We want to sell a six-axis robot arm with a mortar printing head, on its own floor stand, to university labs and precast firms that print concrete. About 60 a year. They work in rented halls on an ordinary concrete slab, print for a few months, then move on. The head has to print on the slab beside the stand, up to 3 m from the robot's middle, and build a wall 1.8 m high there. The bead should come back to its place within 2 mm. The labs will also try other tools, so give the wrist an ISO 9409-1-160 face (M12 on a 160 mm circle) and 130 kg of payload at 300 mm from that face. Every joint should manage 80 degrees a second for moving between jobs.

Our own mortar pump meters 3.5 litres a minute at up to 10 bar. The mortar arrives slow-setting, so liquid accelerator has to go in at the head. Everything gets dusty and splashed. The operator must be able to clean out the head every evening in 15 minutes with a few hand tools. Pump and control cabinet stand apart; supply is three-phase 400 V. The stand may cover 5 x 5 m at most. In normal running it must stay put by its own weight. A few small drilled anchors are fine for emergency stops, but no foundation. It has to come apart into pieces under 5 m long and 2 m wide for the lorry, and arm, stand and head together must stay under 2.7 tonnes.

Aim for a build cost below 90,000 euros. We have an assembly hall with the usual mills, lathes, saws and welding bays, and suppliers for castings, forgings, sheet metal, gears, mouldings, printed plastics, rubber, springs and electronics.

The designer's answer:

**How long the arm must be**

The head hangs from the tool face, so its nozzle is 275 mm beyond the wrist centre and 540 mm below it. The shoulder stands 320 mm in front of axis 1, 780 mm above the base, which itself sits 273 mm above the slab. For a nozzle 3 m out and 1.8 m up, the wrist is 2405 mm out from the shoulder and 1287 mm above it: 2728 mm in a straight line. A lower arm of 1280 mm and a forearm of 1592 mm, offset 200 mm, give 1280 + 1604 = 2884 mm. On the slab, with axis 2 at its limit of 85 degrees, the nozzle gets 3.35 m out.

**Holding up a level arm**

The payload alone puts 130 × 9.81 × 3.38 m = 4.3 kNm on axis 2. With castings and motors I estimate about 13.5 kNm. The motor gives 35 Nm × 261 × 0.82 = 7.5 kNm, so the arm needs help.

A counterweight 0.7 m behind the shoulder would weigh about 1 tonne to give 6.8 kNm, which breaks the 2.7 tonne limit. A drive twice the size costs more and is more weight for axis 1 to swing. I choose a spring balancer. Two nested springs (25 and 20 mm wire, 69 N/mm together) pull on a lever of 230 mm. At 85 degrees they give 30.6 kN × 0.223 m = 6.8 kNm. Axis 2 then holds about 6.7 kNm, by estimate.

**Six drives**

Speed sets the gearing. At 4000 rpm a ratio of 261 gives 92 degrees a second, so I rate axis 2 at 90. Axes 1, 2, 3, 5 and 6 use bought cycloidal reducers whose own bearings carry the next link; on axis 5 a ball bearing in the other cheek of the fork helps.

- Axis 1 has no weight to hold. Its reducer sets the limit, 4.9 kNm rated and 12.3 kNm peak. With about 4000 kg m² at full stretch, the rated torque gives 1.2 rad/s².
- Axis 3 holds 4.6 kNm and has 32 × 201 × 0.82 = 5.3 kNm from its motor; its reducer is rated at 4.9 kNm.
- Axes 4 and 5 hold 0.68 kNm, mostly payload: 130 × 9.81 × 0.5 m = 0.64 kNm. They have 1.05 and 1.09 kNm.
- Axis 6 has 0.6 kNm, enough for 130 kg at 0.45 m off its axis.

The brakes hold too: 45 Nm × 261 = 11.7 kNm on axis 2.

**A hollow forearm on cut gears**

Axis 4 must let cables through to the wrist. A large hollow reducer would do it, but the cost aim speaks against a sixth reducer of that kind. Three spur meshes (96:17, 80:17, 84:18) give 124:1 beside a tube shaft on two taper roller bearings. The 16MnCr5 gears are hobbed and case-hardened, and the flanks are not ground. To limit play, the last lay shaft runs in two eccentric rings that are turned from outside with the case shut. I estimate 5.5 minutes of arc in all, or 540 × 0.0016 = 0.9 mm at the nozzle. A loose stop ring lets the axis turn 303 degrees each way.

**Castings for the links**

At 60 a year a sand-casting pattern pays for itself, while welded boxes would need fixtures, stress relief and much the same machining. The links are ductile iron with 1.5 degrees of draft and 3 mm of stock on machined faces. The lower arm is a hollow box about 235 mm square with 14 mm walls. Even 13.5 kNm gives under 20 MPa there, so stiffness and pouring decide the wall. Gear case cover and wrist covers are cast in aluminium.

**Standing on a rented floor**

I take 20 kNm of tipping moment in service and 45 kNm in an emergency stop, both estimates. A compact pedestal with feet 750 mm from the centre has a tipping line at 530 mm. Even the whole weight gives only 22.2 kN × 0.53 = 11.8 kNm, so it would tip in service. Feet 2850 mm out on the diagonals put the line at 2015 mm: 44.8 kNm. That is ample in service but no margin in an emergency stop, so the four feet nearest the robot also take two M16 anchors each. The other eight only stand on the slab.

The stand is a welded hub, four diagonal beams of 60 x 160 x 6 tube and three square rings. In one piece it would be 4.4 m wide, so beams and rings are bolted on. The hub has four feet of its own, so no splice lies between robot and floor there. In an emergency stop one of them sees 45 / 1.5 + 4 = 34 kN. Each splice has a bar that fills the tube and eight M16 bolts. If two beams share 20 kNm, the drilled section sees about 125 MPa. With the arm over one beam it sees 20 × 2.155 / 2.85 = 15 kNm, about 190 MPa against a yield of 235, so its fatigue has to be worked out. Tube is sawn and drilled; small plates are laser-cut. The deck is milled after welding.

**Mixing in the last half metre**

A static mixer has no moving parts, but mortar sets among its vanes. I use a driven screw, 44 mm in a 45 mm bore. Per turn it carries 990 mm² × 24 mm = 23.8 ml, so 183 rpm moves up to 4.3 litres a minute. The pump still meters the flow. Slotted flights stir in the accelerator, which enters through a lance flush with the bore. The flights are hardened stainless steel on a hexagon shaft, so worn ones can be changed singly.

A pressure seal, a drained gap and a second seal keep mortar from the bearing. The barrel is drawn stainless tube; at 15 bar its wall, 1.6 mm at the root of the nozzle's thread, sees 1.5 × 22.5 / 1.6 = 21 MPa. For washing, the nozzle unscrews by hand, two long bolts are undone at the shroud's mouth, and barrel and shroud come off together.

**Cables through five turning joints**

The trunk rises through the hollow reducer of axis 1 and stands free for 700 mm, so 170 degrees of turn twist it by 243 degrees a metre. Motors 1 to 3 have single cores, because a four-core cable that thick would not bear the twist. The harness runs through the lower arm and a smooth liner in the forearm, and coils round axis 5 like a clock spring. The head's cables and mortar hose stay outside, where they can be washed and changed.

**Building and servicing it**

The stand is levelled and anchored first. Turning frame, reducer 1 and base are built upside down and go on as one unit, then the lower arm. The balancer's pin is pressed into the lower arm at the bench, so that no press force goes through reducer 2. The balancer goes on with its rod jacked out, then the elbow, forearm and tested wrist. The harness is drawn in before the covers close. A jack screw in the balancer's lid takes the spring load for removal.

**Check against the brief**

- Printing 3 m out and 1.8 m high: met over the 340 degrees that axis 1 turns, except at the stand's four corners, where its beams reach past 3 m; 3.35 m on the slab, and about 2.1 m high at 3 m.
- Bead within 2 mm: to be tested. Axis 4 alone may use 0.9 mm.
- 130 kg at 300 mm: open. Motors and brakes hold it by estimate. At full stretch reducer 2 carries 6.7 kNm against a rating of 6.0, but that rating is for its life at 15 rpm, and at starts and stops it may take 2.5 × 6.0 = 15 kNm. Steady work at 6.7 kNm would leave it (6.0 / 6.7)^(10/3) = 0.69 of its rated life. With the printing head alone it carries 4.2 kNm. Reducer 3, at 4.6 of 4.9 kNm, has little to spare. The labs must tell us how often they will work at full stretch and payload; if either life comes out too short, that reducer must be a larger one.
- ISO 9409-1-160 face: met, with eleven M12 on a 160 mm circle and a 100 mm pilot.
- 80 degrees a second: the gearing allows it, 90 on the slowest axes, but it isn't shown for the motors of axes 2 and 3. With full payload at full stretch axis 2 would need 6.7 × 1.4 / 0.82 = 11.4 kW from a 5.5 kW motor, and axis 3 7.9 kW from 5 kW, so short bursts are to be tested. The torque is 31 and 28 Nm, below the rated 35 and 32, but at 3480 and 2680 rpm instead of 1500. If the motors can't give that for the length of a move, both axes need stronger ones with drives to match, which may add cost and weight.
- Mortar: 10 bar is met; the seal is rated at 25 bar and the pump is stopped at 15. The flow is to be tested, since 4.3 litres a minute leaves out what slips back past the slotted flights.
- Cleaning in 15 minutes: to be tested.
- 400 V: met; all seven servo motors are made for it.
- Dust and splashes: missed. Gear cases and board box are sealed, which is to be tested. The connector plate has a 1 mm rubber gasket on a milled seat, since splashes would get in between a bare plate and the casting. But the 400 V contacts behind it need a sealed housing, since the base is open to splashes round the cables above and through the deck below. Its sealed entries for nine phase cores, four cables and the earths have to be worked out, and the harness's way to them.
- Stand: met, 4.4 m square; the longest piece is about 4.3 m, the hub under 1.5 m wide.
- Standing by its weight: met against tipping in service, 44.8 kNm to an estimated 20. Whether axis 1 can turn the stand on the slab is open: with all the weight on the hub's feet, its rated torque needs a friction of 4.9 / (22.2 × 0.75) = 0.29, and its peak 0.74. The friction has to be measured, and the controller must limit axis 1 to suit.
- A few small anchors: met in number. Only the hub's four feet are anchored, which makes eight M16; all twelve feet would make 24. Each anchor must hold (45 / 1.5 − 4) / 2 = 13 kN, and their pull-out is to be tested on each slab.
- Mass: to be tested. 2265 kg is a first estimate; the stand's pieces come to about 940 kg, which leaves 1.76 tonnes for arm and head.
- Cost: not costed, so the 90,000 euros are open until suppliers' prices are added up. The cut gears, unground flanks and sand castings serve it.

Weak spots I accept: the robot cannot print on the floor its stand covers. The accelerator tank holds about 1.8 litres to its mark, some 20 minutes at 86 ml a minute. The stop pin of axis 1 bends in a full overrun and must be renewed. The battery that keeps the turn counters lasts about 19 months in store.

The model below doesn't have the sealed housing behind the connector plate. It can't be released before that is in it, the short bursts of axes 2 and 3 are tested, and reducer lives, beam fatigue, floor friction and cost are settled.

design.py (build123d, millimetres) builds the pieces and their assembly, and ends with product, the parts list, where each made piece names the folder of its shop programs. Its other words: bodies: what moves as one, the first standing still; joins: how the copies of a body hold; joints: a tree, each at 0 in the pose drawn; loops: pins that close a linkage; couples: gears, screws, belts and cables; followers: pushed along until they touch; springs: their two ends; cables: drawn only; order: each copy with the way it comes from, and how far; show: about six seconds of the product at work; pushed: stays until it is moved on; yearly: how many are made in a year; spec: the ratings, loads, sizes and flows of such a product; drives: what moves each axis; tools: tool points with their payload; harnesses: wires and cables with their ends, holds and runs, cut to length. Part 1 of 6:

FILE: design.py
"""Six-axis heavy arm with a mortar printing head, on a bolted floor frame.

Each link has x forward, y to the robot's left and z up, with its origin on its own axis.
"""
import math
from bisect import bisect
from collections import defaultdict, namedtuple
from contextlib import contextmanager
from functools import cache
from itertools import accumulate
from types import SimpleNamespace

from build123d import *


X, Y, Z = Vector(1, 0, 0), Vector(0, 1, 0), Vector(0, 0, 1)
MIDDLE = [(0, 0)]
ON_FLOOR = (Align.CENTER, Align.CENTER, Align.MIN)


def facing(point, normal, across=None):
    """A place at point whose z is normal and whose x is across."""
    return Plane(point, x_dir=across if across is not None else (Y if abs(normal.X) > 0.9 else X), z_dir=normal).location


def polar(r, angle, about=(0, 0)):
    return about[0] + r * math.cos(math.radians(angle)), about[1] + r * math.sin(math.radians(angle))


def ring(d, count, first=0):
    return [polar(d / 2, first + 360 * k / count) for k in range(count)]


def corners(x, y):
    return [(x, y), (-x, y), (-x, -y), (x, -y)]


class Bolts(namedtuple("Bolts", "on at m grip length")):
    """Screws at the points of a joint face, whose z looks toward their heads; grip is what they clamp."""

    def moved(self, place):
        return self._replace(on=place * self.on)

    @property
    def seat(self):
        return self.on * Pos(0, 0, self.grip)

    @property
    def depth(self):
        return math.ceil(self.length - self.grip + 2 * PITCH[self.m])


PITCH = {3: 0.5, 4: 0.7, 5: 0.8, 6: 1, 8: 1.25, 10: 1.5, 12: 1.75, 16: 2, 20: 2.5, 24: 3}  # ISO 261
CLEARANCE = {3: 3.4, 4: 4.5, 5: 5.5, 6: 6.6, 8: 9, 10: 11, 12: 13.5, 16: 17.5, 20: 22, 24: 25}  # ISO 273
HEAD_D = {3: 5.5, 4: 7, 5: 8.5, 6: 10, 8: 13, 10: 16, 12: 18, 16: 24, 20: 30}  # ISO 4762
KEY_AF = {3: 2.5, 4: 3, 5: 4, 6: 5, 8: 6, 10: 8, 12: 10, 16: 14, 20: 17}
DRAFT, STOCK, LEAD_IN = 1.5, 3, 1  # castings: draft and machining stock; the chamfer at every fit
SLIP, LIGHT_FIT, BEARING_FIT, PRESS, DRIVE_FIT = 0.05, 0.01, 0.015, 0.03, 0.05  # play, and four interferences, on the diameter
LIP = 0.3  # how far a shaft spreads the lip of its seal
CORD, GLAND_H, GLAND_W = 2.5, 2, 3.5  # O-rings are squeezed by 20% and fill 70% of their groove
Circlip = namedtuple("Circlip", "size t groove groove_w band lug")  # DIN 471 on shafts, DIN 472 in bores
CIRCLIPS = {"Sleeve circlip": Circlip(25, 1.2, 23.9, 1.3, 3, 4.4), "Block circlip": Circlip(47, 1.75, 49.5, 1.85, 4.4, 6.4), "Eye circlip": Circlip(62, 2, 65, 2.15, 5.5, 7.3)}
# Cap screws are class 12.9. They, the rod's thread and the lock nut are set in thread locker, which also seals them; it is not drawn
# Flat joints of the oil rooms are closed with anaerobic flange sealant; it and the oil are not drawn

# Axes. 1 to 5 have buffered stops 1 to 4 degrees past their range
# The controller keeps the head off the wrist, the frame and the floor; the robot works behind a fence
SHOULDER_X, SHOULDER_Z, LOWER_ARM, ELBOW_UP, FOREARM, FLANGE_OUT = 320, 780, 1280, 200, 1592, 200
POSE = {1: -39, 2: 20, 3: 4, 4: 0, 5: 0, 6: 0}
RANGE = {1: (-170, 170), 2: (-65, 85), 3: (-180, 70), 4: (-300, 300), 5: (-120, 120), 6: (-360, 360)}
SPEED = {1: 100, 2: 90, 3: 90, 4: 170, 5: 120, 6: 190}

# It travels as a welded hub 1.2 m square, four beams and twelve ring tubes. The deck is milled flat after welding
FRAME_TOP, DECK_SIDE, DECK_T, DECK_STOCK = 245, 880, 28, 2
BEAM = SimpleNamespace(w=60, h=160, wall=6, r=9)  # EN 10210 hollow sections
RING_TUBE = SimpleNamespace(w=60, h=140, wall=4, r=6)
BEAM_FROM, SPLICE_AT, BEAM_TO, RINGS, RING_DROP = 330, 820, 3080, (760, 1435, 2110), 9
HUB_BACK, CHANNEL = 375, SimpleNamespace(w=65, h=140, wall=8)
VENT_D, VENT_IN = 14, 130
# The hub stands on four feet of its own, so no splice lies between robot and floor. A bar fills each splice, and bolts of class 8.8 clamp both webs to it
SPLICE_BAR, SPLICE_WASHER = (320, BEAM.w - 2 * BEAM.wall - 0.2, 140), (30, 17, 3)  # the bar is milled to suit the batch of tube
SPLICE_BOLTS = Bolts(facing((SPLICE_AT, BEAM.w / 2, 0), -Y), [(x, z) for x in (-125, -35, 35, 125) for z in (-40, 40)], 16, BEAM.w, 90)
END_PLATE, END_PLATE_IN, RING_BOLTS_AT = (144, 150, 8), 17, [(32, 45), (32, -45)]  # from where the ring's and the beam's middles cross
FEET_AT, FOOT_PLATE, END_CAP_T = (750, 1530, 2850), (110, 50, 25), 4  # the first is the hub's, and takes 34 kN at most
ANCHORS = [(0, 55), (0, -55)]  # it stands by its weight; against the 45 kNm of an emergency stop each of the hub's feet takes two M16 floor anchors

# Servo motors
Motor = namedtuple("Motor", "name side length spigot spigot_h corner end bolts kg torque amps mm2")
ShaftEnd = namedtuple("ShaftEnd", "d length key hub")  # DIN 748 short ends, k6, with DIN 6885 A keys; the gear's hub is shrunk on, and has a set screw
MOTOR_FITTINGS = "with keyed shaft, shaft seal, resolver for 4 V and 5 kHz, thermistor and 24 V brake of {} Nm"
ARM_MOTOR = Motor("AC servo motor 180 frame, 400 V 5.5 kW, 35 Nm, 1500 to 4000 rpm, " + MOTOR_FITTINGS.format(45), 180, 330, 130, 8, 32,
                  ShaftEnd(28, 42, (8, 7, 32), 46), Bolts(Rot(180, 0, 0), ring(200, 4, 45), 12, 16, 30), 27.5, 35, 15, 4)
ELBOW_MOTOR = ARM_MOTOR._replace(name="AC servo motor 180 frame, 400 V 5 kW, 32 Nm, 1500 to 3200 rpm, " + MOTOR_FITTINGS.format(45), length=265, kg=24, torque=32, amps=11, mm2=2.5)
WRIST_MOTOR = Motor("AC servo motor 115 frame, 400 V 2.5 kW, 9 Nm, 2650 to 4000 rpm, " + MOTOR_FITTINGS.format(12), 115, 190, 95, 7, 14,
                    ShaftEnd(19, 28, (6, 6, 20), 32), Bolts(Rot(180, 0, 0), ring(130, 4, 45), 8, 12, 25), 7.5, 9, 4.5, 1.0)
MOTOR_PEAK, REDUCER_PEAK, REDUCER_YIELD, SPUR_YIELD = 2.8, 2.5, 0.82, 0.94
MOTORS = {1: ARM_MOTOR, 2: ARM_MOTOR, 3: ELBOW_MOTOR, 4: WRIST_MOTOR, 5: WRIST_MOTOR, 6: WRIST_MOTOR}
MOTOR_KINDS = {"Arm": ARM_MOTOR, "Elbow": ELBOW_MOTOR, "Wrist": WRIST_MOTOR}
SOCKETS = {1: facing((110, -22, -270), -Y), 2: facing((110, 0, -262), Z), 3: facing((110, 22, -210), Y),
           4: facing((78, 0, -141), X), 5: facing((76, 0, -45), -Z), 6: facing((57.5, 0, -100), X)}
# Power, feedback and brake each have a socket of their own: its kind, its size, and its place in the row
PORTS = {"power": ("M23 6", 26, 0), "feedback": ("M12 8", 14, 26), "brake": ("M8 3", 10, -24)}
PORTS_6 = {"power": ("Mini-Fit 2x2", 12, -12), "feedback": ("Micro-Fit 2x5", 19, 9)}  # inside the wrist

# Cycloidal reducers: z = 0 is the output face. Their torque is rated at 15 rpm
Reducer = namedtuple("Reducer", "name flange body hub length flange_at flange_t case_bolts hub_bolts pins crank sun ratio kg torque")
REDUCERS = {
    1: Reducer("hollow cycloidal reducer 464 x 120, 180:1 with centre gear, 4900 Nm", 464, 410, 370, 120, 20, 30,
               Bolts(facing((0, 0, -50), -Z), ring(440, 16, 11.25), 12, 33, 55),
               Bolts(facing((0, 0, 0), -Z), [polar(152, a + b) for a in (60, 180, 300) for b in (-20, 0, 20)], 16, 102, 130), 60, 112, 70, 180, 88, 4900),
    2: Reducer("cycloidal reducer 370 x 120, 261:1, 6000 Nm", 370, 310, 270, 120, 40, 30,
               Bolts(Pos(0, 0, -70), ring(342, 16, 11.25), 12, 30, 55), Bolts(Pos(), ring(210, 12, 15), 16, 35, 60), 52, 72, 12, 261, 64, 6000),
    3: Reducer("cycloidal reducer 325 x 120, 201:1, 4900 Nm", 325, 270, 230, 120, 40, 30,
               Bolts(Pos(0, 0, -70), ring(300, 16, 11.25), 12, 30, 55), Bolts(Pos(), ring(176, 12, 15), 16, 35, 60), 40, 60, 10, 201, 46, 4900),
    5: Reducer("compact cycloidal reducer 180 x 68, 105:1, 1200 Nm", 180, 144, 120, 68, 36, 15,
               Bolts(facing((0, 0, -36), -Z), ring(163, 12, 15), 8, 15, 30), Bolts(facing((0, 0, 0), -Z), ring(90, 12, 15), 10, 62, 80), 0, 0, 10, 105, 9, 1200),
    6: Reducer("compact cycloidal reducer 160 x 68, 81:1, 600 Nm, greased for life", 160, 116, 92, 68, 22, 14,
               Bolts(Pos(0, 0, -81), [polar(72, a + b) for a in (0, 90, 180, 270) for b in (-14, 0, 14)], 6, 59, 70),
               Bolts(Pos(), ring(66, 14), 8, 11, 25), 0, 0, 8, 81, 5.5, 600),
}
CRANK_THROW, CRANK_D, ECCENTRIC_D, RING_PIN_D = 2, 24, 44, 10
DISC_Z, DISC_T, PLANET_Z = (-48.5, -67.5), 18, (-118, -104)
CENTRE_GEAR_R, PINION_1_R, GUIDE_D, GUIDE_SEAT, GUIDE_BORE = 135, 27, 110, 114, 100

# Base, in its own frame
FOOT_HALF, FOOT_R, FOOT_T, BASE_TOP, NECK_R, BASE_REAR = 360, 45, 30, 215, 254, -620
BASE_BOLTS = Bolts(Pos(), corners(330, 265) + corners(265, 330), 24, 56, 80)
BASE_PAD, BASE_PADS_AT = (208, 208, 40), corners(296, 296)
BASE_DOWELS, DOWEL_D, EYE_ON, EYE_AT = [(378, 215), (-215, -378)], 16, Pos(0, 0, FOOT_T + 1.5), corners(FOOT_HALF, FOOT_HALF)
BASE_RIBS = [s * a for s in (1, -1) for a in (9, 26, 64, 81, 99, 116)]
PLATE_ON = facing((BASE_REAR, 0, 120), -X)
PLATE_SIZE, PLATE_MOUTH, PLATE_T, SOCKET_FLANGE = (360, 180), (300, 120, 20), 4, 6
PLATE_BOLTS = Bolts(Pos(), corners(166, 76) + corners(56, 76), 6, PLATE_T, 16)
POWER_SOCKET, SIGNAL_SOCKET, POWER_CUTOUT = (-30, -10), (75, -10), (82, 36)  # size 16B bulkhead housing, M23 flange socket
POWER_BOLTS = Bolts(Pos(*POWER_SOCKET, PLATE_T), corners(51.5, 16), 4, SOCKET_FLANGE, 10)
SIGNAL_BOLTS = Bolts(Pos(*SIGNAL_SOCKET, PLATE_T), corners(14, 14), 4, SOCKET_FLANGE, 10)
BASE_EARTH = Bolts(facing((-130, 0, 0), -Z), [(0, 14 * k) for k in range(-3, 4)], 4, 1, 5)  # one for the power socket and one for each motor, on a strip that is left bare
PIN_D, PIN_SEAT, STOP_D = 36, 46, 40  # shank and body of the damper pins
# Axis 1's stop: a lug on the frame meets a sleeved pin of soft steel, which takes the 6 kJ of a full overrun by bending, and is then renewed
STOP_R, STOP_PAD, STOP_BOSS_R, STOP_1 = 320, 222, 45, SimpleNamespace(d=45, cored=37, seat=70, collar=4, height=96, sleeve=55)
PAN_ON, PAN_D, PAN_T, PAN_SEAL, PAN_DRAIN = facing((0, 0, -REDUCERS[1].length), -Z), 408, 15, (GUIDE_D, 130, 12), [(172, 0)]  # under reducer 1
PAN_BOLTS = Bolts(Pos(), ring(397, 16), 5, PAN_T, 25)

# Turning frame
TABLE_R, TABLE_LOW, TABLE_TOP, PILOT = 262, 260, 314, 5
REDUCER_1_ON = Pos(0, 0, TABLE_LOW + PILOT)
MOTOR_1_ON = Rot(0, 0, 120) * facing((CENTRE_GEAR_R + PINION_1_R, 0, TABLE_TOP), -Z, Y)
HUB_2_Y, CHEEK_2_Y, CHEEK_2_R, MOTOR_2_Y = -165, -95, 194, 50
MOTOR_2_ON = facing((SHOULDER_X, MOTOR_2_Y, SHOULDER_Z), -Y, Z)
BOX_ON, BOX_SIZE, BOX_MOUTH, BOX_FLOOR = facing((152, 235, 475), Y), (184, 208), (144, 168), 25
GASKET_T, GASKET_GAP, BOX_COVER_T = 2.5, 1.6, 2  # the cover seats on washers, and squeezes the foam by 36%
BOX_BOLTS = Bolts(Pos(), corners(80, 92) + [(82, 0), (-82, 0)], 6, GASKET_GAP + BOX_COVER_T, 16)
BUSH_ON, BUSH_D, BUSH_BORE, BUSH_L = facing((100, -17, 520), -Y), 46, 38, 43
BUSH_SHANK = BUSH_D + 3 * PRESS
# The trunk stands free on axis 1 for 700, from the base up to the first of these clamps, and comes down again through the second
TRUNK_POSTS = {"Trunk": facing((128, 0, 840), -X, Z), "Return": facing((131, -78, SHOULDER_Z), -X, Z)}
POST_2_ON = facing((158, -190, 500), -Y, Vector(3, 0, 5))
OIL_1, OIL_2, OIL_3, OIL_4, OIL_5 = [(58, -105)], [(110, 0), (-110, 0)], [(0, 112), (0, -112)], [(60, 125), (130, -125)], [(-185, 0)]

# Boards, on the inside of the box's cover
BOARD_T, STANDOFF_L = 1.6, 12
MEASURE_BOARD, MEASURE_AT, MEASURE_HOLES = (132, 104), (0, -27), corners(61, 47)
BATTERY, BATTERY_PAD, BATTERY_ON = (34, 128), (40, 33.5, 24), facing((146, BOX_FLOOR, 428), Y, Z)  # two D cells end to end, on the box's floor
BATTERY_SADDLES = [BATTERY_ON * Pos(0, y) for y in (-34, 34)]
BRAKE_BOARD, BRAKE_AT, BRAKE_HOLES = (132, 46), (0, 54), corners(61, 18) + [(0, -18)]
BUTTONS = [(18 * k - 45, -7) for k in range(6)]

# Balancer
PIVOT, BALANCER_Y, LEVER = (-365, 632), -215, 230
SPAN = math.hypot(SHOULDER_X - PIVOT[0], SHOULDER_Z - PIVOT[1])
LEVER_PIN = ((PIVOT[0] - SHOULDER_X) * LEVER / SPAN, (PIVOT[1] - SHOULDER_Z) * LEVER / SPAN)  # toward the pivot when the arm is upright
CAN_R, CAN_BORE, CAN_REAR, CAN_FLOOR, CAN_NOSE, CAN_BOSS, HORN = 131, 238, -402, 345, 375, 141, 210
CAN_WAY, CAN_WAY_L, GUIDE_STRIP, PISTON_VENTS = 244, 320, SimpleNamespace(w=9.7, t=2.5), ring(84, 4)  # the bored way, and the piston's groove for its guide ring, ISO 10766
LID_T, LID_D, PISTON_T, ROD_D, ROD_L, EYE_L, EYE_R, EYE_W = 20, 288, 20, 40, 740, 85, 44, 36
ROD_THREAD, ROD_RELIEF, ROD_FLATS = (24, 2, 30), (21, 5), (36, 50, 24)  # the eye is tightened on the rod's shoulder with 400 Nm, for 85 kN of preload
EYE_BEARING, WIPER, BUSH_SUNK, NIPPLE_AT, SPRING_STEP = (30, 62, 25), (50, 7), 10, [(-38, 0)], 12
LID_BOLTS = Bolts(Pos(), ring(264, 8, 22.5), 10, LID_T, 35)
TRUNNION_BOLTS = Bolts(Pos(), ring(58, 4, 45), 8, 10, 25)
Spring = namedtuple("Spring", "wire outer coils free raised")
# The pair pulls with 14 kN when the arm is upright and with 31 kN at 85 degrees, where each is still 55 short of solid; both stand on spigots at each end
OUTER_SPRING, MIDDLE_SPRING = Spring(25, 226, 12.5, 945, 0), Spring(20, 168, 15.5, 810, SPRING_STEP)
SPIGOTS = [(spring.outer - 2 * spring.wire - 2, spring.raised + SPRING_STEP) for spring in (OUTER_SPRING, MIDDLE_SPRING)]  # diameter and height
LUG_IN, LUG_OUT, HANG_IN = -236, -290, 30  # the last is the angle at which the balancer clears the yoke
LEVER_ON = facing((LEVER_PIN[0], LUG_OUT, LEVER_PIN[1]), -Y)
EYE_CORNER, LEVER_FILLET = 1.2, 1  # the corner of a 2206 bearing's bore, and the largest fillet that it clears, ISO 582

# Lower arm: rows of z, y from and to, half its depth, fullness
ARM_ROWS = [(-182, -345, -182, 182, 4), (130, -408, -180, 170, 4), (300, -426, -186, 138, 4.5), (500, -428, -190, 124, 4.5), (800, -425, -190, 116, 4.5),
            (1000, -421, -191, 114, 4.5), (1110, -416, -230, 124, 4.5), (1200, -412, -254, 142, 4.5), (1430, -408, -258, 150, 4.5)]
ARM_WALL, HUB_RIM, HUB_3_Y, ARM_WINDOWS, WINDOW_D, ARM_PAD_Y = 14, 22, -245, (590, 830), 92, -398
HUB_2_ON, HUB_3_ON = facing((0, HUB_2_Y, 0), -Y), facing((0, HUB_3_Y, 0), -Y)
DAMPERS_2, DAMPERS_3, DAMPER_D, DAMPER_H, DAMPER_2_Y = [polar(238, 56), polar(238, 144)], [polar(250, 14), polar(250, 56)], 60, 50, -170
LANDING_Y, LANDING_R, LANDING_HALF = -184, (225, 272), 25  # the pad on which the dampers of axis 3 land, a sector below the elbow
FITTING_BOLTS = Bolts(facing((0, -196, 0), Y), [(x, -z) for x in (-72, 72) for z in (515, 670)], 12, 0, 20)  # they close the threads for the user's fittings
GUARD_ON, GUARD_BOLTS = facing((124, -305, 712), X), Bolts(Pos(), [(0, 22), (0, -22)], 6, 6, 16)

# Elbow housing; GEARS has x to the left, y up and z along axis 4
CHEEK_3_Y, CHEEK_3_R, NOSE_X, NOSE_R = -175, 172, 285, 130
MOTOR_3_Y, MOTOR_3_WALL, MOTOR_4_X = -76, 33, -110
MOTOR_3_ON = facing((0, MOTOR_3_Y, 0), -Y, -Z)
GEARS = facing((0, 0, ELBOW_UP), X)
Gear = namedtuple("Gear", "module teeth width thinned", defaults=[0.04])  # 20 degree involute spur gears, thinned by this part of the module
WHEEL_4, PINION_B, WHEEL_B, PINION_A, WHEEL_A, PINION_4 = Gear(3, 96, 35), Gear(3, 17, 39), Gear(2, 80, 24), Gear(2, 17, 28), Gear(1.5, 84, 20), Gear(1.5, 18, 22)
PINION_5, IDLER_5, WHEEL_5 = (Gear(2, count, 16) for count in (48, 60, 72))  # reducer 5 divides their play by 105


def centres(a, b):
    return a.module * (a.teeth + b.teeth) / 2


# The flanks are not ground, so each mesh has room for what the quench does: 0.12, 0.16 and 0.17 of play, 5.5 minutes at axis 4 in all
# With the case shut, two eccentric rings are turned from outside until the last mesh has 0.13 at the tightest point of a whole turn
MESH_SET, ECCENTRIC = 0.1, SimpleNamespace(d=68, length=21, floor=5, throw=0.25, seal_at=4, stem=28, tip=13, flats=10)
STEM_THREAD, STEM_RELIEF, STEM_NUT = (16, 1.5, 21), (13.5, 3), (24, 8)
SHAFT_B = polar(centres(WHEEL_4, PINION_B) - MESH_SET, 10)
SEAT_B = polar(ECCENTRIC.throw, -90, SHAFT_B)
BEARING_A, BEARING_B, WAVE_H, SHIM_T = (20, 47, 14), (25, 52, 16.25), 2.2, 0.5  # the shim is picked for 0.02 of preload
SHAFT_A = polar(centres(WHEEL_B, PINION_A), -8, SHAFT_B)
SHAFT_M = polar(centres(WHEEL_A, PINION_4), -104, SHAFT_A)
CASE_OUTLINE = [(0, 0, 178), (*SHAFT_M, 84), (*SHAFT_A, 94)]
CASE_FRONT, CASE_FLOOR, CASE_RIM, CASE_WALL, CASE_EDGE, CASE_COVER_T = -130, -158, -229, 20, 16, 28
STEM_NUTS_AT = (CASE_FRONT + 4, CASE_RIM - CASE_COVER_T + 1.5)
MOTOR_4_ON = GEARS * facing((*SHAFT_M, MOTOR_4_X), -Z, -Y)
CASE_BOLTS = Bolts(facing((0, 0, 0), -Z), [(x, -y) for x, y in [*(polar(168, a) for a in (75, 125, 180, 225, 280)), polar(74, -80, SHAFT_M),
                                                               polar(84, -15, SHAFT_A), polar(84, 70, SHAFT_A), (160, 131), (140, -148)]], 8, 14, 30)
CASE_DOWELS, CASE_JACKS = [polar(168, 152), polar(84, 28, SHAFT_A)], [polar(168, 202), polar(74, -50, SHAFT_M)]
DOWEL_FLOAT = 0.5  # each way in the cover's slot, along the line of the two dowels
# A pin in the wheel picks up the lug of a loose ring, and carries it on to a buffer in the housing: a stop at 303 degrees each way
STOP_4 = SimpleNamespace(d=162, bore=146.5, t=12, reach=120, lug=45, sunk=9, pin=16, on_wheel=90, on_case=113, buffer=28)
STOP_4_SWING = 180 - STOP_4.lug / 2 - math.degrees(math.asin(STOP_4.buffer / 2 / STOP_4.on_case))
REAR_BEARING_X = CASE_FLOOR + STOP_4.sunk
NOSE_BOLTS = Bolts(Pos(), [polar(113, a) for a in (15, 60, 195, 240, 285, 330)], 8, 6, 20)
STAY_BOLTS = Bolts(Pos(), [polar(113, a) for a in (105, 150)], 8, 12, 25)
DRESS_T, HOSE_STAY_T = 6, 10
HOSE_STAY_BOLTS, HOSE_REST_BOLTS = Bolts(Pos(), [(150, -250), (185, -250)], 6, HOSE_STAY_T, 16), Bolts(Pos(), [(385, -262), (425, -262)], 6, 10, 20)
CRADLE = SimpleNamespace(r=148, w=36, h=28, wall=4, start=-26, sweep=60, ribs=7)
CRADLE_BOLTS = Bolts(Pos(), [polar(CRADLE.r, CRADLE.start + a) for a in (8, CRADLE.sweep - 8)], 6, 10, 16)
SADDLE_3_ON, SADDLE_4_ON = facing((-178, 150, DRESS_T), -Z, Y - X), facing((178, 0, 0), -Z, X)
BRACKET_4_ON = facing((0, -160, -CASE_COVER_T), -Z, X)

# Forearm, along axis 4
TUBE_TAIL, TUBE_BORE, COLLAR_X, TUBE_END, WRIST_X, JOINT_R, JOINT_T, JOINT_PILOT = -262, 88, 308, 715, 1020, 112, 20, 170
TUBE_WINDOW_X, TUBE_WINDOW_D, COLLAR_R, TUBE_FITTING = 430, 96, 108, facing((86, 0, 600), X)
JOINT_BOLTS = Bolts(Pos(), ring(201, 12, 15), 10, JOINT_T, 35)
LINER = SimpleNamespace(d=75, bore=69, mouth=14, round=12, socket=22, growth=8)  # the cables' pipe through tube shaft and extender
LINER_L = WRIST_X + PILOT - LINER.mouth - LINER.growth - TUBE_TAIL
BUSH_SEAT, COLLAR_SEAT, LINER_BUSH_ON = 94, 152, facing((0, 0, TUBE_TAIL - LINER.mouth), -Z)
LINER_BOLTS = Bolts(Pos(0, 0, -LINER.mouth), ring(107, 3, 30), 5, 7, 16)

WRIST_ROWS = [(WRIST_X + 6, 110, 110, 2), (1062, 110, 113, 2.3), (1140, 109, 116, 3.5), (1260, 107, 116, 4.5), (1450, 104, 116, 4.5), (1692, 100, 112, 4.5)]
WRIST_SIDE, FORK, CROTCH_X, HUB_5_Y, MOTOR_5_Y, BEVEL_FACE, BEVEL_SIDE = 118, 89, 1424, -82, -30, 65, 110
IDLER_X = -centres(IDLER_5, WHEEL_5)
BEVEL_X = IDLER_X - centres(PINION_5, IDLER_5)
RIGHT_ON, LEFT_ON = facing((FOREARM, -WRIST_SIDE, 0), -Y), facing((FOREARM, WRIST_SIDE, 0), Y)
GEAR_5_Z = 37
RIGHT_OUTLINE, RIGHT_DEPTH = [(0, 0, 112), (BEVEL_X, 0, 80)], 71
LEFT_OUTLINE, LEFT_DEPTH = [(0, 0, 100), (-500, 48, 34), (-500, -48, 34)], 24
COVER_FLANGE, COVER_WALL, PLUG_5_ON = 12, 6, Pos(0, 0, RIGHT_DEPTH - 1.5)
RIGHT_BOLTS = Bolts(Pos(), [*(polar(106, a) for a in (35, 98, -98, -35)), *(polar(74, a, (BEVEL_X, 0)) for a in (98, 180, -98)), (-132, 89), (-132, -89)], 6, 6, 16)
LEFT_BOLTS = Bolts(Pos(), [*(polar(94, a) for a in (0, 92, -92)), (-180, 87), (-180, -87), (-350, 81), (-350, -81), (-519.5, 67.5), (-519.5, -67.5)], 6, 6, 16)
HOLDER_BOLTS = Bolts(Pos(0, 0, LEFT_DEPTH), [(-41, 31), (-41, -31)], 6, 0, COVER_WALL)  # for a hose holder on the side cover; screws close them, and end flush inside
ROOF_FITTING = Pos(1250, 34, 105.5)  # a blind thread for the user's fittings
SIDE_GASKET_T, SIDE_GASKET_GAP, DRAIN_D, WRIST_DRAIN_X = 1, 0.8, 8, 1375  # what comes in by the tube's window drains from extender and wrist
BEVEL_ON = facing((FOREARM + BEVEL_X, MOTOR_5_Y - BEVEL_FACE, 0), -Y)
BEVEL_BOLTS = Bolts(Pos(), ring(90, 4, 45), 8, WRIST_SIDE + MOTOR_5_Y - BEVEL_FACE, 35)
MOTOR_5_ON = facing((-60, 0, -BEVEL_FACE), X, -Z)  # on the bevel gearbox
POST_5_ON = facing((1094, -92, 0), Y)
CROTCH_ON, CROTCH_FLAT, DAMPERS_5, DAMPER_5_H = facing((CROTCH_X, 0, 0), X), 73, corners(22, 52), 30
TILT_FRONT, TILT_LEFT, HUB_6_X = 100, 82, 181
MOTOR_6_ON, HUB_6_ON, HUB_5_ON = facing((TILT_FRONT, 0, 0), X), facing((HUB_6_X, 0, 0), X), facing((0, HUB_5_Y, 0), Y)
SUPPORT_BOLTS = Bolts(Pos(), ring(64, 6, 30), 6, 28, 40)
TOOL_D, TOOL_PILOT, TOOL_DOWEL, TOOL_HOLES = 200, 100, [polar(80, 90)], ring(160, 12, 90)[1:]  # ISO 9409-1-160-11-M12
FLANGE_DOWEL = [polar(21, 90)]  # clocks the flange on reducer 6

# Printing head
BRACKET_T, BLOCK_SIDE, BLOCK_LOW, BLOCK_TOP = 20, 110, -100, 125
HEAD = Pos(BRACKET_T + BLOCK_SIDE / 2, 0, 0)
TOOL_BOLTS = Bolts(Pos(), [polar(80, a + b) for a in (0, 180) for b in (-30, 0, 30)], 12, BRACKET_T, 40)
BLOCK_BOLTS = Bolts(facing((0, 0, BRACKET_T), -Z), corners(40, 55), 10, 9, 25)
BARREL_D, BARREL_BORE, BARREL_TOP, BARREL_END, BARREL_THREAD = 51, 45, BLOCK_LOW + 6, -490, (50, 1.5, 20)
TUBE_PLAY = 0.4  # round the drawn tube
# The mortar pump meters the flow, and starts and stops it; the screw carries up to 4.3 litres a minute along, and stirs the accelerator in
FLIGHT_D, FLIGHT_CORE, FLIGHT_LEAD, FLIGHT_T, FLIGHT_L, MIXING_SLOT, SCREW_TOP, HEX_AF, HEX_PLAY = 44, 26, 30, 6, 60, 10, 6, 17, 0.15
FLIGHTS = ["Screw flight"] * 2 + ["Mixing flight"] * 4 + ["Screw flight"] * 2
# Upward from the mortar: the pressure seal under a web, a lantern that drains through two weep holes, a second seal, and the bearing
SCREW_SEAL, WEB_Z, LANTERN_Z, LANTERN_D, SCREW_BEARING, SCREW_BEARING_Z = (25, 40, 7), 14, (18, 32), 36, (25, 47, 12), 42
LANCE_D, LANCE_L = 12, (BLOCK_SIDE - BARREL_BORE) / 2  # its non-return tip is flush with the bore, where the flight wipes it
INLET_D, INLET_BOLTS = 25, Bolts(Pos(), corners(58.7 / 2, 30.2 / 2), 10, 10, 25)  # flange port ISO 6162-1, DN32
BARREL_ON, BARREL_FLANGE_D, BARREL_BOLTS = facing((0, 0, BLOCK_LOW), -Z), 108, Bolts(Pos(), ring(80, 2, 45), 8, 8, 20)
BOLT_AF, BOLT_RELIEF = 13, (6.2, 3)  # the barrel's two bolts reach down to the shroud's mouth; they are greased, and take no thread locker
NOZZLE_TOP, NOZZLE_L, NOZZLE_BORE, NOZZLE_THROAT = -470, 70, 25, 40
SHROUD_AF, SHROUD_T, SHROUD_BEND, SHROUD_TOP, SHROUD_L, SPACER_T = 130, 1.5, 2, -102, 366, 15
DRIVE_BOLTS = Bolts(Pos(), corners(42, 42), 6, 10, 20)
TANK_OUTLINE = [(67, -38, 12), (130, -32, 14), (278, 122, 14), (278, 180, 14), (150, 184, 14), (67, 112, 12)]
TANK_BOLTS = Bolts(facing((BLOCK_SIDE / 2, 0, 0), X), [(y, z) for y in (-44, 44) for z in (-20, 60)], 6, 6, 16)
VALVE_ON = facing((BLOCK_SIDE / 2, 0, -78), X)
VALVE_BOLTS = Bolts(Pos(), [(-40, 0), (40, 0)], 6, 10, 20)
PUMP_ON, PUMP_BOLTS = Pos(158, -15, BRACKET_T), Bolts(Pos(), [(38, 38), (-38, -38), (38, -38)], 6, 10, 20)
JUNCTION_ON, JUNCTION_SIZE, JUNCTION_BOLTS = Pos(152, 138, BRACKET_T), (92, 160, 105), Bolts(facing((0, 0, 0), -Z), corners(30, 60), 6, BRACKET_T, 30)
O_RINGS = {"Arm motor O-ring": ARM_MOTOR.spigot - 2 * GLAND_H, "Wrist motor O-ring": WRIST_MOTOR.spigot - 2 * GLAND_H,
           "Barrel O-ring": BARREL_D - 2 * CORD, "Nozzle O-ring": 44, "Lance O-ring": LANCE_D - 2 * GLAND_H, "Inlet O-ring": 36,
           "Eccentric O-ring": ECCENTRIC.d - 2 * GLAND_H}  # their bores
HOSE_D, MORTAR_HOSE_D, TIE_W, TIE_T, TIES_AT = 42, 55, 7.6, 1.3, (0.05, 0.23, 0.41, 0.46, 0.54, 0.77)
LINE_D, LINE_BORE, HOSE_WALL, FERRULE_D = 10, 4, 3, 16  # the line in the sleeve holds 13 ml; 86 ml a minute sweep its air out in 9 seconds
HOSE_WAY = [(314, 0, -110), (417, 0, -41), (472, 0, 42), (468, 0, 134), (408, 0, 205), (330, 15, 244), (262, 45, 228), (220, 78, 172), (182, 99, 120)]

# Harness fittings
SADDLE_BORES, SADDLE_T, SADDLE_W, SADDLE_HALF = {"Cable saddle": 27, "Conduit saddle": 38}, 1.5, 20, 38
SADDLE_BOLTS = Bolts(Pos(), [(-29, 0), (29, 0)], 6, SADDLE_T, 16)
SHORT_SADDLE_BOLTS = SADDLE_BOLTS._replace(length=8)
ANGLE_T, ANGLE_W, ANGLE_FOOT, ANGLE_H = 6, 80, 78, 100
ANGLE_BOLTS, ANGLE_SADDLE = Bolts(Pos(), [(-24, -62), (24, -62)], 6, ANGLE_T, 16), facing((0, 0, ANGLE_H - 14), Y)
POST_1_ON = Pos(-368, 0, 18)
WRIST_PLUGS = {"power": ("M12 power 4", (1290, 2, 83.5)), "feedback": ("M12 8", (1290, 28, 84)), "brake": ("M8 3", (1290, 48, 85))}  # IP67 inline pairs under the roof
CLAMPS = {"Base": (28, 85, 8), "Trunk": (28, round(TRUNK_POSTS["Trunk"].position.X), 12), "Return": (26, 60, 12),
          "Shoulder": (26, 135, 12), "Wrist": (18, 134, 8)}  # bore, the height of its middle, the stem's thread
CLIP_ON, CLIP_BORE, CLIP_BOLT = LEFT_ON * Pos(-150, 0), 7.1, Bolts(Pos(), [(0, 10)], 4, 1, 10)
TRUNNION_ON, TRUNNION_L = facing((0, TILT_LEFT, 0), Y), 35
TILT_CLIP_ON = Pos(-20, 0, TRUNNION_L) * Rot(0, 0, 90)  # on the support trunnion
WRIST_EARTH = Bolts(LEFT_ON * Pos(-105, -55), MIDDLE, 4, 1, 10)

# Each axis is at zero when a drilled mark on one link stands at the middle of a scale on the other; half a motor turn is a tick or more
SCALE, MARK_D = SimpleNamespace(w=10, t=0.5, tick=1.5), 2
SCALE_DRUMS = {1: REDUCERS[1].flange, 2: REDUCERS[2].body, 3: REDUCERS[3].body, 4: 2 * COLLAR_R, 5: REDUCERS[6].flange, 6: REDUCERS[6].flange}
MARKS = {1: facing((0, -TABLE_R, TABLE_LOW + 8), -Y), 2: facing((REDUCERS[2].hub / 2 + HUB_RIM, HUB_2_Y, 0), X), 3: facing((REDUCERS[3].hub / 2 + HUB_RIM, HUB_3_Y, LOWER_ARM), X),
         4: Pos(-COLLAR_R - 4, 0, DRESS_T), 5: facing((FOREARM + 115.5, FORK + 6, 0), X), 6: facing((0, TOOL_D / 2, 2), Y)}

# The links as they stand
L0 = Pos(0, 0, FRAME_TOP + DECK_T) * Rot(0, 0, -90)
L1 = L0 * Rot(0, 0, POSE[1])
SHOULDER = Pos(SHOULDER_X, 0, SHOULDER_Z)
L2 = L1 * SHOULDER * Rot(0, POSE[2], 0)
ELBOW = Pos(0, 0, LOWER_ARM)
L3 = L2 * ELBOW * Rot(0, POSE[3], 0)
L4 = L3 * Pos(0, 0, ELBOW_UP) * Rot(POSE[4], 0, 0)
L5 = L4 * Pos(FOREARM, 0, 0) * Rot(0, POSE[5], 0)
L6 = L5 * Pos(FLANGE_OUT, 0, 0) * Rot(POSE[6], 0, 0)
ALONG_X, FROM_RIGHT, FROM_LEFT = facing((0, 0, 0), X), facing((0, 0, 0), -Y), facing((0, 0, 0), Y)
ROD_WAY = (SHOULDER * Rot(0, POSE[2], 0) * Pos(LEVER_PIN[0], 0, LEVER_PIN[1])).position - Vector(PIVOT[0], 0, PIVOT[1])
CAN = L1 * facing((PIVOT[0], BALANCER_Y, PIVOT[1]), ROD_WAY.normalized(), Y)
PISTON_Z = ROD_WAY.length - EYE_L - ROD_L


# ---------------------------------------------------------------- Forms

def section(x, y0, y1, z0, z1, n, slope):
    """The outline across X at x, widest on the parting z = 0. n: 2 an ellipse, 6 nearly square. Both halves lean in by slope."""
    y, half, edges = (y0 + y1) / 2, (y1 - y0) / 2, []
    for high in (z1, z0):
        lean = min(slope * abs(high), 0.6 * half)
        turns = [k * math.pi / 400 for k in range(401)]
        rise = [abs(math.sin(t)) ** (2 / n) if 0 < k < 400 else 0 for k, t in enumerate(turns)]
        fine = [Vector(x, y + (half - lean * r) * math.copysign(abs(math.cos(t)) ** (2 / n), math.cos(t)), high * r) for t, r in zip(turns, rise)]
        run = [0, *accumulate((b - a).length for a, b in zip(fine, fine[1:]))]
        spots = [(bisect(run, s := run[-1] * k / 12) - 1, s) for k in range(1, 12)]
        points = [fine[0], *(fine[i] + (fine[i + 1] - fine[i]) * ((s - run[i]) / (run[i + 1] - run[i])) for i, s in spots), fine[-1]]
        ways = [Vector(0, -lean, way * high).normalized() * (run[-1] / 12) for way in (1, -1)]
        edges.append(Edge.make_spline(points, ways, parameters=list(range(13)), scale=False))
    return Wire(edges)


def closing(row, depth, how):
    """Rows that close an end over depth: a "dome", or a barrel about "y" or "z"."""
    x, y0, y1, z0, z1, n = row
    y, out = (y0 + y1) / 2, []
    for f in (0.12, 0.2, 0.3, 0.4, 0.5, 0.6, 0.7, 0.8, 0.87, 0.93, 0.97, 0.99, 1):
        fy, fz = {"dome": (f, f), "y": (1, f), "z": (f, 1 - (1 - f) ** 4 * 1.3)}[how]
        out.append((x + depth * (1 - math.sqrt(1 - f * f)), y + (y0 - y) * fy, y + (y1 - y) * fy, z0 * fz, z1 * fz, n))
    return out


def even(rows, count):
    """Rows at even steps, on curves that pass through the given ones without overshoot."""
    steps = [math.hypot(b[0] - a[0], max(abs(v - u) for u, v in zip(a[1:5], b[1:5]))) for a, b in zip(rows, rows[1:])]
    rates = [[(v - u) / h for u, v in zip(a, b)] for a, b, h in zip(rows, rows[1:], steps)]
    slopes = [rates[0], *([2 * p * q / (p + q) if p * q > 0 else 0 for p, q in zip(a, b)] for a, b in zip(rates, rates[1:])), rates[-1]]
    out = []
    for i in range(count):
        s, k = i * sum(steps) / (count - 1), 0
        while k < len(steps) - 1 and s > steps[k]:
            s, k = s - steps[k], k + 1
        t, h = s / steps[k], steps[k]
        out.append([(1 + 2 * t) * (1 - t) ** 2 * a + t * (1 - t) ** 2 * h * p + t * t * (3 - 2 * t) * b + t * t * (t - 1) * h * q
                    for a, b, p, q in zip(rows[k], rows[k + 1], slopes[k], slopes[k + 1])])
    return out


def flowing(rows, on=Pos(), start=None, end=None, count=20):
    """A smooth cast body along X through rows (x, y0, y1, z0, z1, n), parted at z = 0. start, end: (depth, how) closes that end."""
    rows = [*(closing(rows[0], *start) if start else rows[:1]), *rows[1:-1], *(closing(rows[-1], -end[0], end[1])[::-1] if end else rows[-1:])]
    rows = even(rows, count)
    near = [(rows[max(k - 1, 0)], rows[min(k + 1, count - 1)]) for k in range(count)]
    steep = [min(math.hypot(1, max(abs(b[1] - a[1]), abs(b[2] - a[2])) / (b[0] - a[0])), 4) for a, b in near]
    return Solid.make_loft([on * section(*r, lean(1) * s) for r, s in zip(rows, steep)])


def lean(depth):
    return abs(depth) * math.tan(math.radians(DRAFT))


def belt(circles, grow=0):
    """The face inside a belt laid round circles (x, y, r), which are listed anticlockwise."""
    circles = [(x, y, r + grow) for x, y, r in circles]
    if len(circles) == 1:
        return Face(Wire.make_circle(circles[0][2], Plane((*circles[0][:2], 0))))
    pairs = list(zip(circles, circles[1:] + circles[:1]))
    outward = [math.degrees(math.atan2(b[1] - a[1], b[0] - a[0]) - math.acos((a[2] - b[2]) / math.dist(a[:2], b[:2]))) for a, b in pairs]
    edges = []
    for (a, b), before, after in zip(pairs, outward[-1:] + outward, outward):
        edges.append(Edge.make_three_point_arc(*(polar(a[2], t, a) for t in (before, before + (after - before) % 360 / 2, after))))
        edges.append(Edge.make_line(polar(a[2], after, a), polar(b[2], after, b)))
    return Face(Wire(edges))


def oblong(w, h, r, at=(0, 0)):
    """The corner circles of a rounded rectangle."""
    return [(at[0] + x, at[1] + y, r) for x, y in corners(w / 2 - r, h / 2 - r)]


def prism(circles, low, high, on=Pos(), grow=0):
    return on * Pos(0, 0, low) * Solid.extrude(belt(circles, grow), Z * (high - low))


def drafted(circles, low, high, on=Pos(), edge=0, grow=0):
    """A pad that has its outline at z = 0 and narrows by the draft toward low and high, its far edges rounded."""
    halves = []
    for z in (z for z in (low, high) if z):
        half = Solid.extrude_taper(belt(circles, grow), Z * abs(z), DRAFT)
        if edge:
            half = half.fillet(min(edge, abs(z) - 1), half.faces().sort_by(Axis.Z)[-1].edges())
        halves.append(half if z > 0 else half.mirror(Plane.XY))
    return on * (halves[0].fuse(halves[1]) if halves[1:] else halves[0])


def turned(profile, on=Pos()):
    """A profile of (r, z) points revolved about z; a third number rounds that corner."""
    face = Face(Wire.make_polygon([(p[0], 0, p[1]) for p in profile]))
    for r, z, radius in (p for p in profile if len(p) == 3):
        face = face.fillet_2d(radius, face.vertices().sort_by_distance((r, 0, z))[:1])
    return on * Solid.revolve(face, 360, Axis.Z)


def rod(d, low, high, on=Pos()):
    return on * Solid.make_cylinder(d / 2, high - low, Plane((0, 0, low)))


def sleeve(d, bore, low, high, on=Pos()):
    return turned([(bore / 2, low), (d / 2, low), (d / 2, high), (bore / 2, high)], on)


def roofed(solid, low, high, reach, on=Pos()):
    """Drafts the two ends of a body that lies in the parting x = 0; they stand at low and high at reach from it."""
    far, rise = 2 * reach, lean(reach)
    roof = Face(Wire.make_polygon([(x, -1000, z) for x, z in ((0, low - rise), (far, low + rise), (far, high - rise), (0, high + rise), (-far, high - rise), (-far, low + rise))]))
    return on * (solid & Solid.extrude(roof, Y * 2000)).solid()


def drum(d, low, high, on=Pos()):
    """A cast boss whose axis lies in the parting; it is drawn along its x."""
    return roofed(rod(d, low - 20, high + 20), low, high, d / 2, on)


def teeth(gear):
    """The outline of a spur gear, with a tooth on +x."""
    m, count = gear.module, gear.teeth
    pitch = m * count / 2
    base, tip, root = pitch * math.cos(math.radians(20)), pitch + m, pitch - 1.25 * m
    involute = lambda r: math.tan(math.acos(base / r)) - math.acos(base / r)
    half = lambda r: math.degrees((math.pi * m / 2 - backlash(gear)) / (2 * pitch) + involute(pitch) - involute(max(r, base)))
    start = max(base, root)
    radii = [start + (tip - start) * t for t in (0, 0.15, 0.5, 1)]
    edges = []
    for k in range(count):
        at, step = 360 * k / count, 360 / count
        for side in (-1, 1):
            edges.append(Edge.make_spline([Vector(polar(r, at + side * half(r))) for r in radii]))
            if root < base:
                edges.append(Edge.make_line(polar(root, at + side * half(root)), polar(base, at + side * half(base))))
        edges.append(Edge.make_line(polar(tip, at - half(tip)), polar(tip, at + half(tip))))
        edges.append(Edge.make_three_point_arc(polar(root, at + half(root)), polar(root, at + step / 2), polar(root, at + step - half(root))))
    return Face(Wire(edges))


def backlash(gear):
    return gear.thinned * gear.module


# ---------------------------------------------------------------- Machined features

FEATURES = []  # what has been machined, with its sizes


def machine(*features):
    """Takes machined features out of the piece being built."""
    FEATURES.extend(features)
    add([f.on * Pos(x, y) * f.tool for f in features for x, y in f.at], mode=Mode.SUBTRACT, clean=False)


def cast(form, *cores):
    """Starts the piece being built from its raw casting."""
    add(form, clean=False)
    if cores:
        add(list(cores), mode=Mode.SUBTRACT, clean=False)


def faced(on, d, stock=STOCK + 1, inner=0, at=MIDDLE):
    """A round flat face; within inner there is no metal."""
    return SimpleNamespace(kind="face", on=on, at=at, d=d, stock=stock, inner=inner, tool=rod(d, 0, stock))


def milled(on, circles, stock=STOCK + 1):
    """A flat face or pocket floor of any outline."""
    return SimpleNamespace(kind="pocket", on=on, at=MIDDLE, circles=circles, stock=stock, tool=prism(circles, 0, stock))


def bored(on, d, depth, inner=0, at=MIDDLE, fit=True):
    """A bore from its mouth down; a fit is H7 and has a lead-in."""
    r, lead = d / 2, LEAD_IN * fit
    wall = [(r, -lead), (r + lead + 0.1, 0.1)] if fit else [(r, 0.1)]
    return SimpleNamespace(kind="bore", on=on, at=at, d=d, depth=depth, inner=inner, fit=fit, tool=turned([(0, -depth), (r, -depth), *wall, (0, 0.1)]))


def spotted(on, at, d, stock):
    """Spot faces and counterbores."""
    return SimpleNamespace(kind="spot", on=on, at=at, d=d, stock=stock, tool=rod(d, 0, stock))


def grooved(on, clip):
    """The groove of a bore circlip, from the face of the ring that it holds."""
    return SimpleNamespace(kind="groove", on=on, at=MIDDLE, clip=clip, tool=rod(clip.groove, 0, clip.groove_w))


def eased(on, d):
    """The 20 degree lead-in that takes an O-ring into its bore, ISO 3601-2; the mill's nearest cutter leaves 30 degrees"""
    depth = LEAD_IN / math.tan(math.radians(30))
    return SimpleNamespace(kind="ease", on=on, at=MIDDLE, d=d, depth=depth, tool=turned([(0, -2 * depth), (d / 2 - LEAD_IN, -2 * depth), (d / 2 + 1.05 * LEAD_IN, 0.05 * depth), (0, 0.05 * depth)]))


def point_of(d):
    return d / 2 / math.tan(math.radians(59))


def drilled(on, at, d, depth, kind="drill"):
    """Holes with their full diameter to depth; kind "ream" makes them H7."""
    return SimpleNamespace(kind=kind, on=on, at=at, d=d, depth=depth, tool=turned([(0, -depth - point_of(d)), (d / 2, -depth), (d / 2, 0.5), (0, 0.5)]))


def tapped(on, at, m, depth, pitch=None, drill_to=None):
    pitch = pitch or PITCH[m]
    d, drill_to = m - pitch, drill_to or depth + 2 * pitch
    tool = turned([(0, -drill_to - point_of(d)), (d / 2, -drill_to), (d / 2, -depth), (m / 2, -depth), (m / 2, 0.5), (0, 0.5)])
    return SimpleNamespace(kind="tap", on=on, at=at, d=d, m=m, pitch=pitch, depth=drill_to, thread=depth, tool=tool)


def threads_for(bolts, through=0):
    return tapped(bolts.on, bolts.at, bolts.m, through + 2.5 * PITCH[bolts.m] if through else bolts.depth)


def holes_for(bolts):
    return drilled(bolts.seat, bolts.at, CLEARANCE[bolts.m], bolts.grip + 1)


def seats_for(bolts, stock):
    return spotted(bolts.seat, bolts.at, HEAD_D[bolts.m] + (2 if bolts.m > 6 else 1), stock)


def oil_ports(on, at, depth):
    return tapped(on, at, 20, depth - 3 if depth <= 30 else 18, 1.5, depth)  # for DIN 908 M20x1.5 plugs


def motor_seat(motor, on, stock, margin=2):
    return milled(on * Rot(180, 0, 0), oblong(motor.side + 2 * margin, motor.side + 2 * margin, motor.corner + margin), stock)


def index_mark(axis):
    return drilled(MARKS[axis], MIDDLE, MARK_D, 1.5, "mark")


def from_behind(points):
    """The same points on a face that looks the other way."""
    return [(x, -y) for x, y in points]

# ---------------------------------------------------------------- Base

@cache
def base_casting():
    parting = Pos(0, 0, STOCK)
    with BuildPart() as form:
        add(drafted([(x, y, FOOT_R) for x, y in EYE_AT], 0, FOOT_T, parting, edge=6))
        add(turned([(0, STOCK), (368, STOCK), (365, 68, 25), (272, 138, 40), (NECK_R + 2, 168, 40), (NECK_R, BASE_TOP + STOCK), (0, BASE_TOP + STOCK)]))
        # the cable tunnel, with its end wall and the pad for the connector plate
        add(drafted(oblong(470, 430, 30, (-375, 0)), 0, BASE_TOP + 1, parting, edge=20))
        add(drafted(oblong(32, 560, 12, (BASE_REAR + 17, 0)), 0, 245, parting, edge=4))
        add(drafted(oblong(80, 376, 10, (BASE_REAR - 20, 0)), 0, 211, parting))
        add(drafted([(-STOP_R, 0, STOP_BOSS_R)], 0, STOP_PAD + STOCK - BASE_TOP, Pos(0, 0, BASE_TOP)))
        rib = Solid.make_loft([Wire.make_polygon([(240, -w, z), (r - 5, -w, z), (r, -w + 5, z), (r, w - 5, z), (r - 5, w, z), (240, w, z)])
                               for z, r, w in ((20, 398, 14), (78, 380, 12), (182, 250, 9))], ruled=True)
        add([Rot(0, 0, angle) * rib for angle in BASE_RIBS])
        add([drafted([(x, y, 34)], 0, BASE_BOLTS.grip - 4, parting, edge=4) for x, y in BASE_BOLTS.at])
        add([drafted(oblong(*BASE_PAD, at), -2 * STOCK, 0, parting) for at in BASE_PADS_AT])
    with BuildPart() as core:
        add(turned([(0, -50), (340, -50), (344, STOCK), (342, 58, 15), (252, 124, 40), (234, 160, 30), (234, 179, 3), (202, 179), (202, 260), (0, 260)]))
        add(prism(oblong(420, 384, 20, (-380, 0)), 18, 179))
        add(rod(2 * STOP_BOSS_R, STOP_PAD - STOP_1.seat - 12, BASE_TOP, Pos(-STOP_R, 0)), mode=Mode.SUBTRACT)
        add(rod(STOP_1.cored, 100, 260, Pos(-STOP_R, 0)))
        add(prism(oblong(*PLATE_MOUTH), -60, 10, PLATE_ON))
        add(split(drafted(oblong(80, 378, 10, (BASE_REAR - 21, 0)), -1, 212, parting), Plane(PLATE_ON * Pos(0, 0, STOCK - SIDE_GASKET_GAP)), mode=Mode.PRIVATE))
    return form.part, core.part


def make_base():
    top, reducer = Pos(0, 0, BASE_TOP), REDUCERS[1]
    case_bolts = reducer.case_bolts.moved(REDUCER_1_ON)
    washers, stop = Pos(0, 0, BASE_BOLTS.grip - 4), Pos(-STOP_R, 0, STOP_PAD)
    seat = PLATE_ON * Pos(0, 0, -SIDE_GASKET_GAP)  # of the connector plate's gasket
    with BuildPart() as base:
        cast(*base_casting())
        # underside: four pads, seats of the reducer's screws, the cable clamp's thread
        machine(faced(facing((0, 0, 0), -Z), 270, at=BASE_PADS_AT), seats_for(case_bolts, 6), holes_for(case_bolts),
                tapped(POST_1_ON * facing((0, 0, -15), -Z), MIDDLE, 8, 18))
        machine(faced(top, 2 * NECK_R + 4, 5, 400), bored(top, reducer.body, 37, 404),
                spotted(washers, BASE_BOLTS.at, 48, 8), drilled(washers, BASE_BOLTS.at, CLEARANCE[24], BASE_BOLTS.grip),
                spotted(EYE_ON, EYE_AT, 44, 3), tapped(EYE_ON, EYE_AT, 20, FOOT_T + 8),
                drilled(Pos(0, 0, FOOT_T + STOCK), BASE_DOWELS, DOWEL_D, FOOT_T + 8, "ream"),
                faced(stop, 2 * STOP_BOSS_R + 4), bored(stop, STOP_1.d, STOP_1.seat + 13, STOP_1.cored), spotted(Pos(0, 0, 60), [(300, 0)], 46, 80),  # stop pin; hole for a hose to the oil drain
                milled(Pos(0, 0, 1), oblong(24, 130, 11, (FOOT_HALF + FOOT_R + 10, 100)), FOOT_T + 4))  # datum edge
        machine(milled(seat, oblong(400, 240, 30, (0, 12))), threads_for(PLATE_BOLTS.moved(seat)))
    return base.part
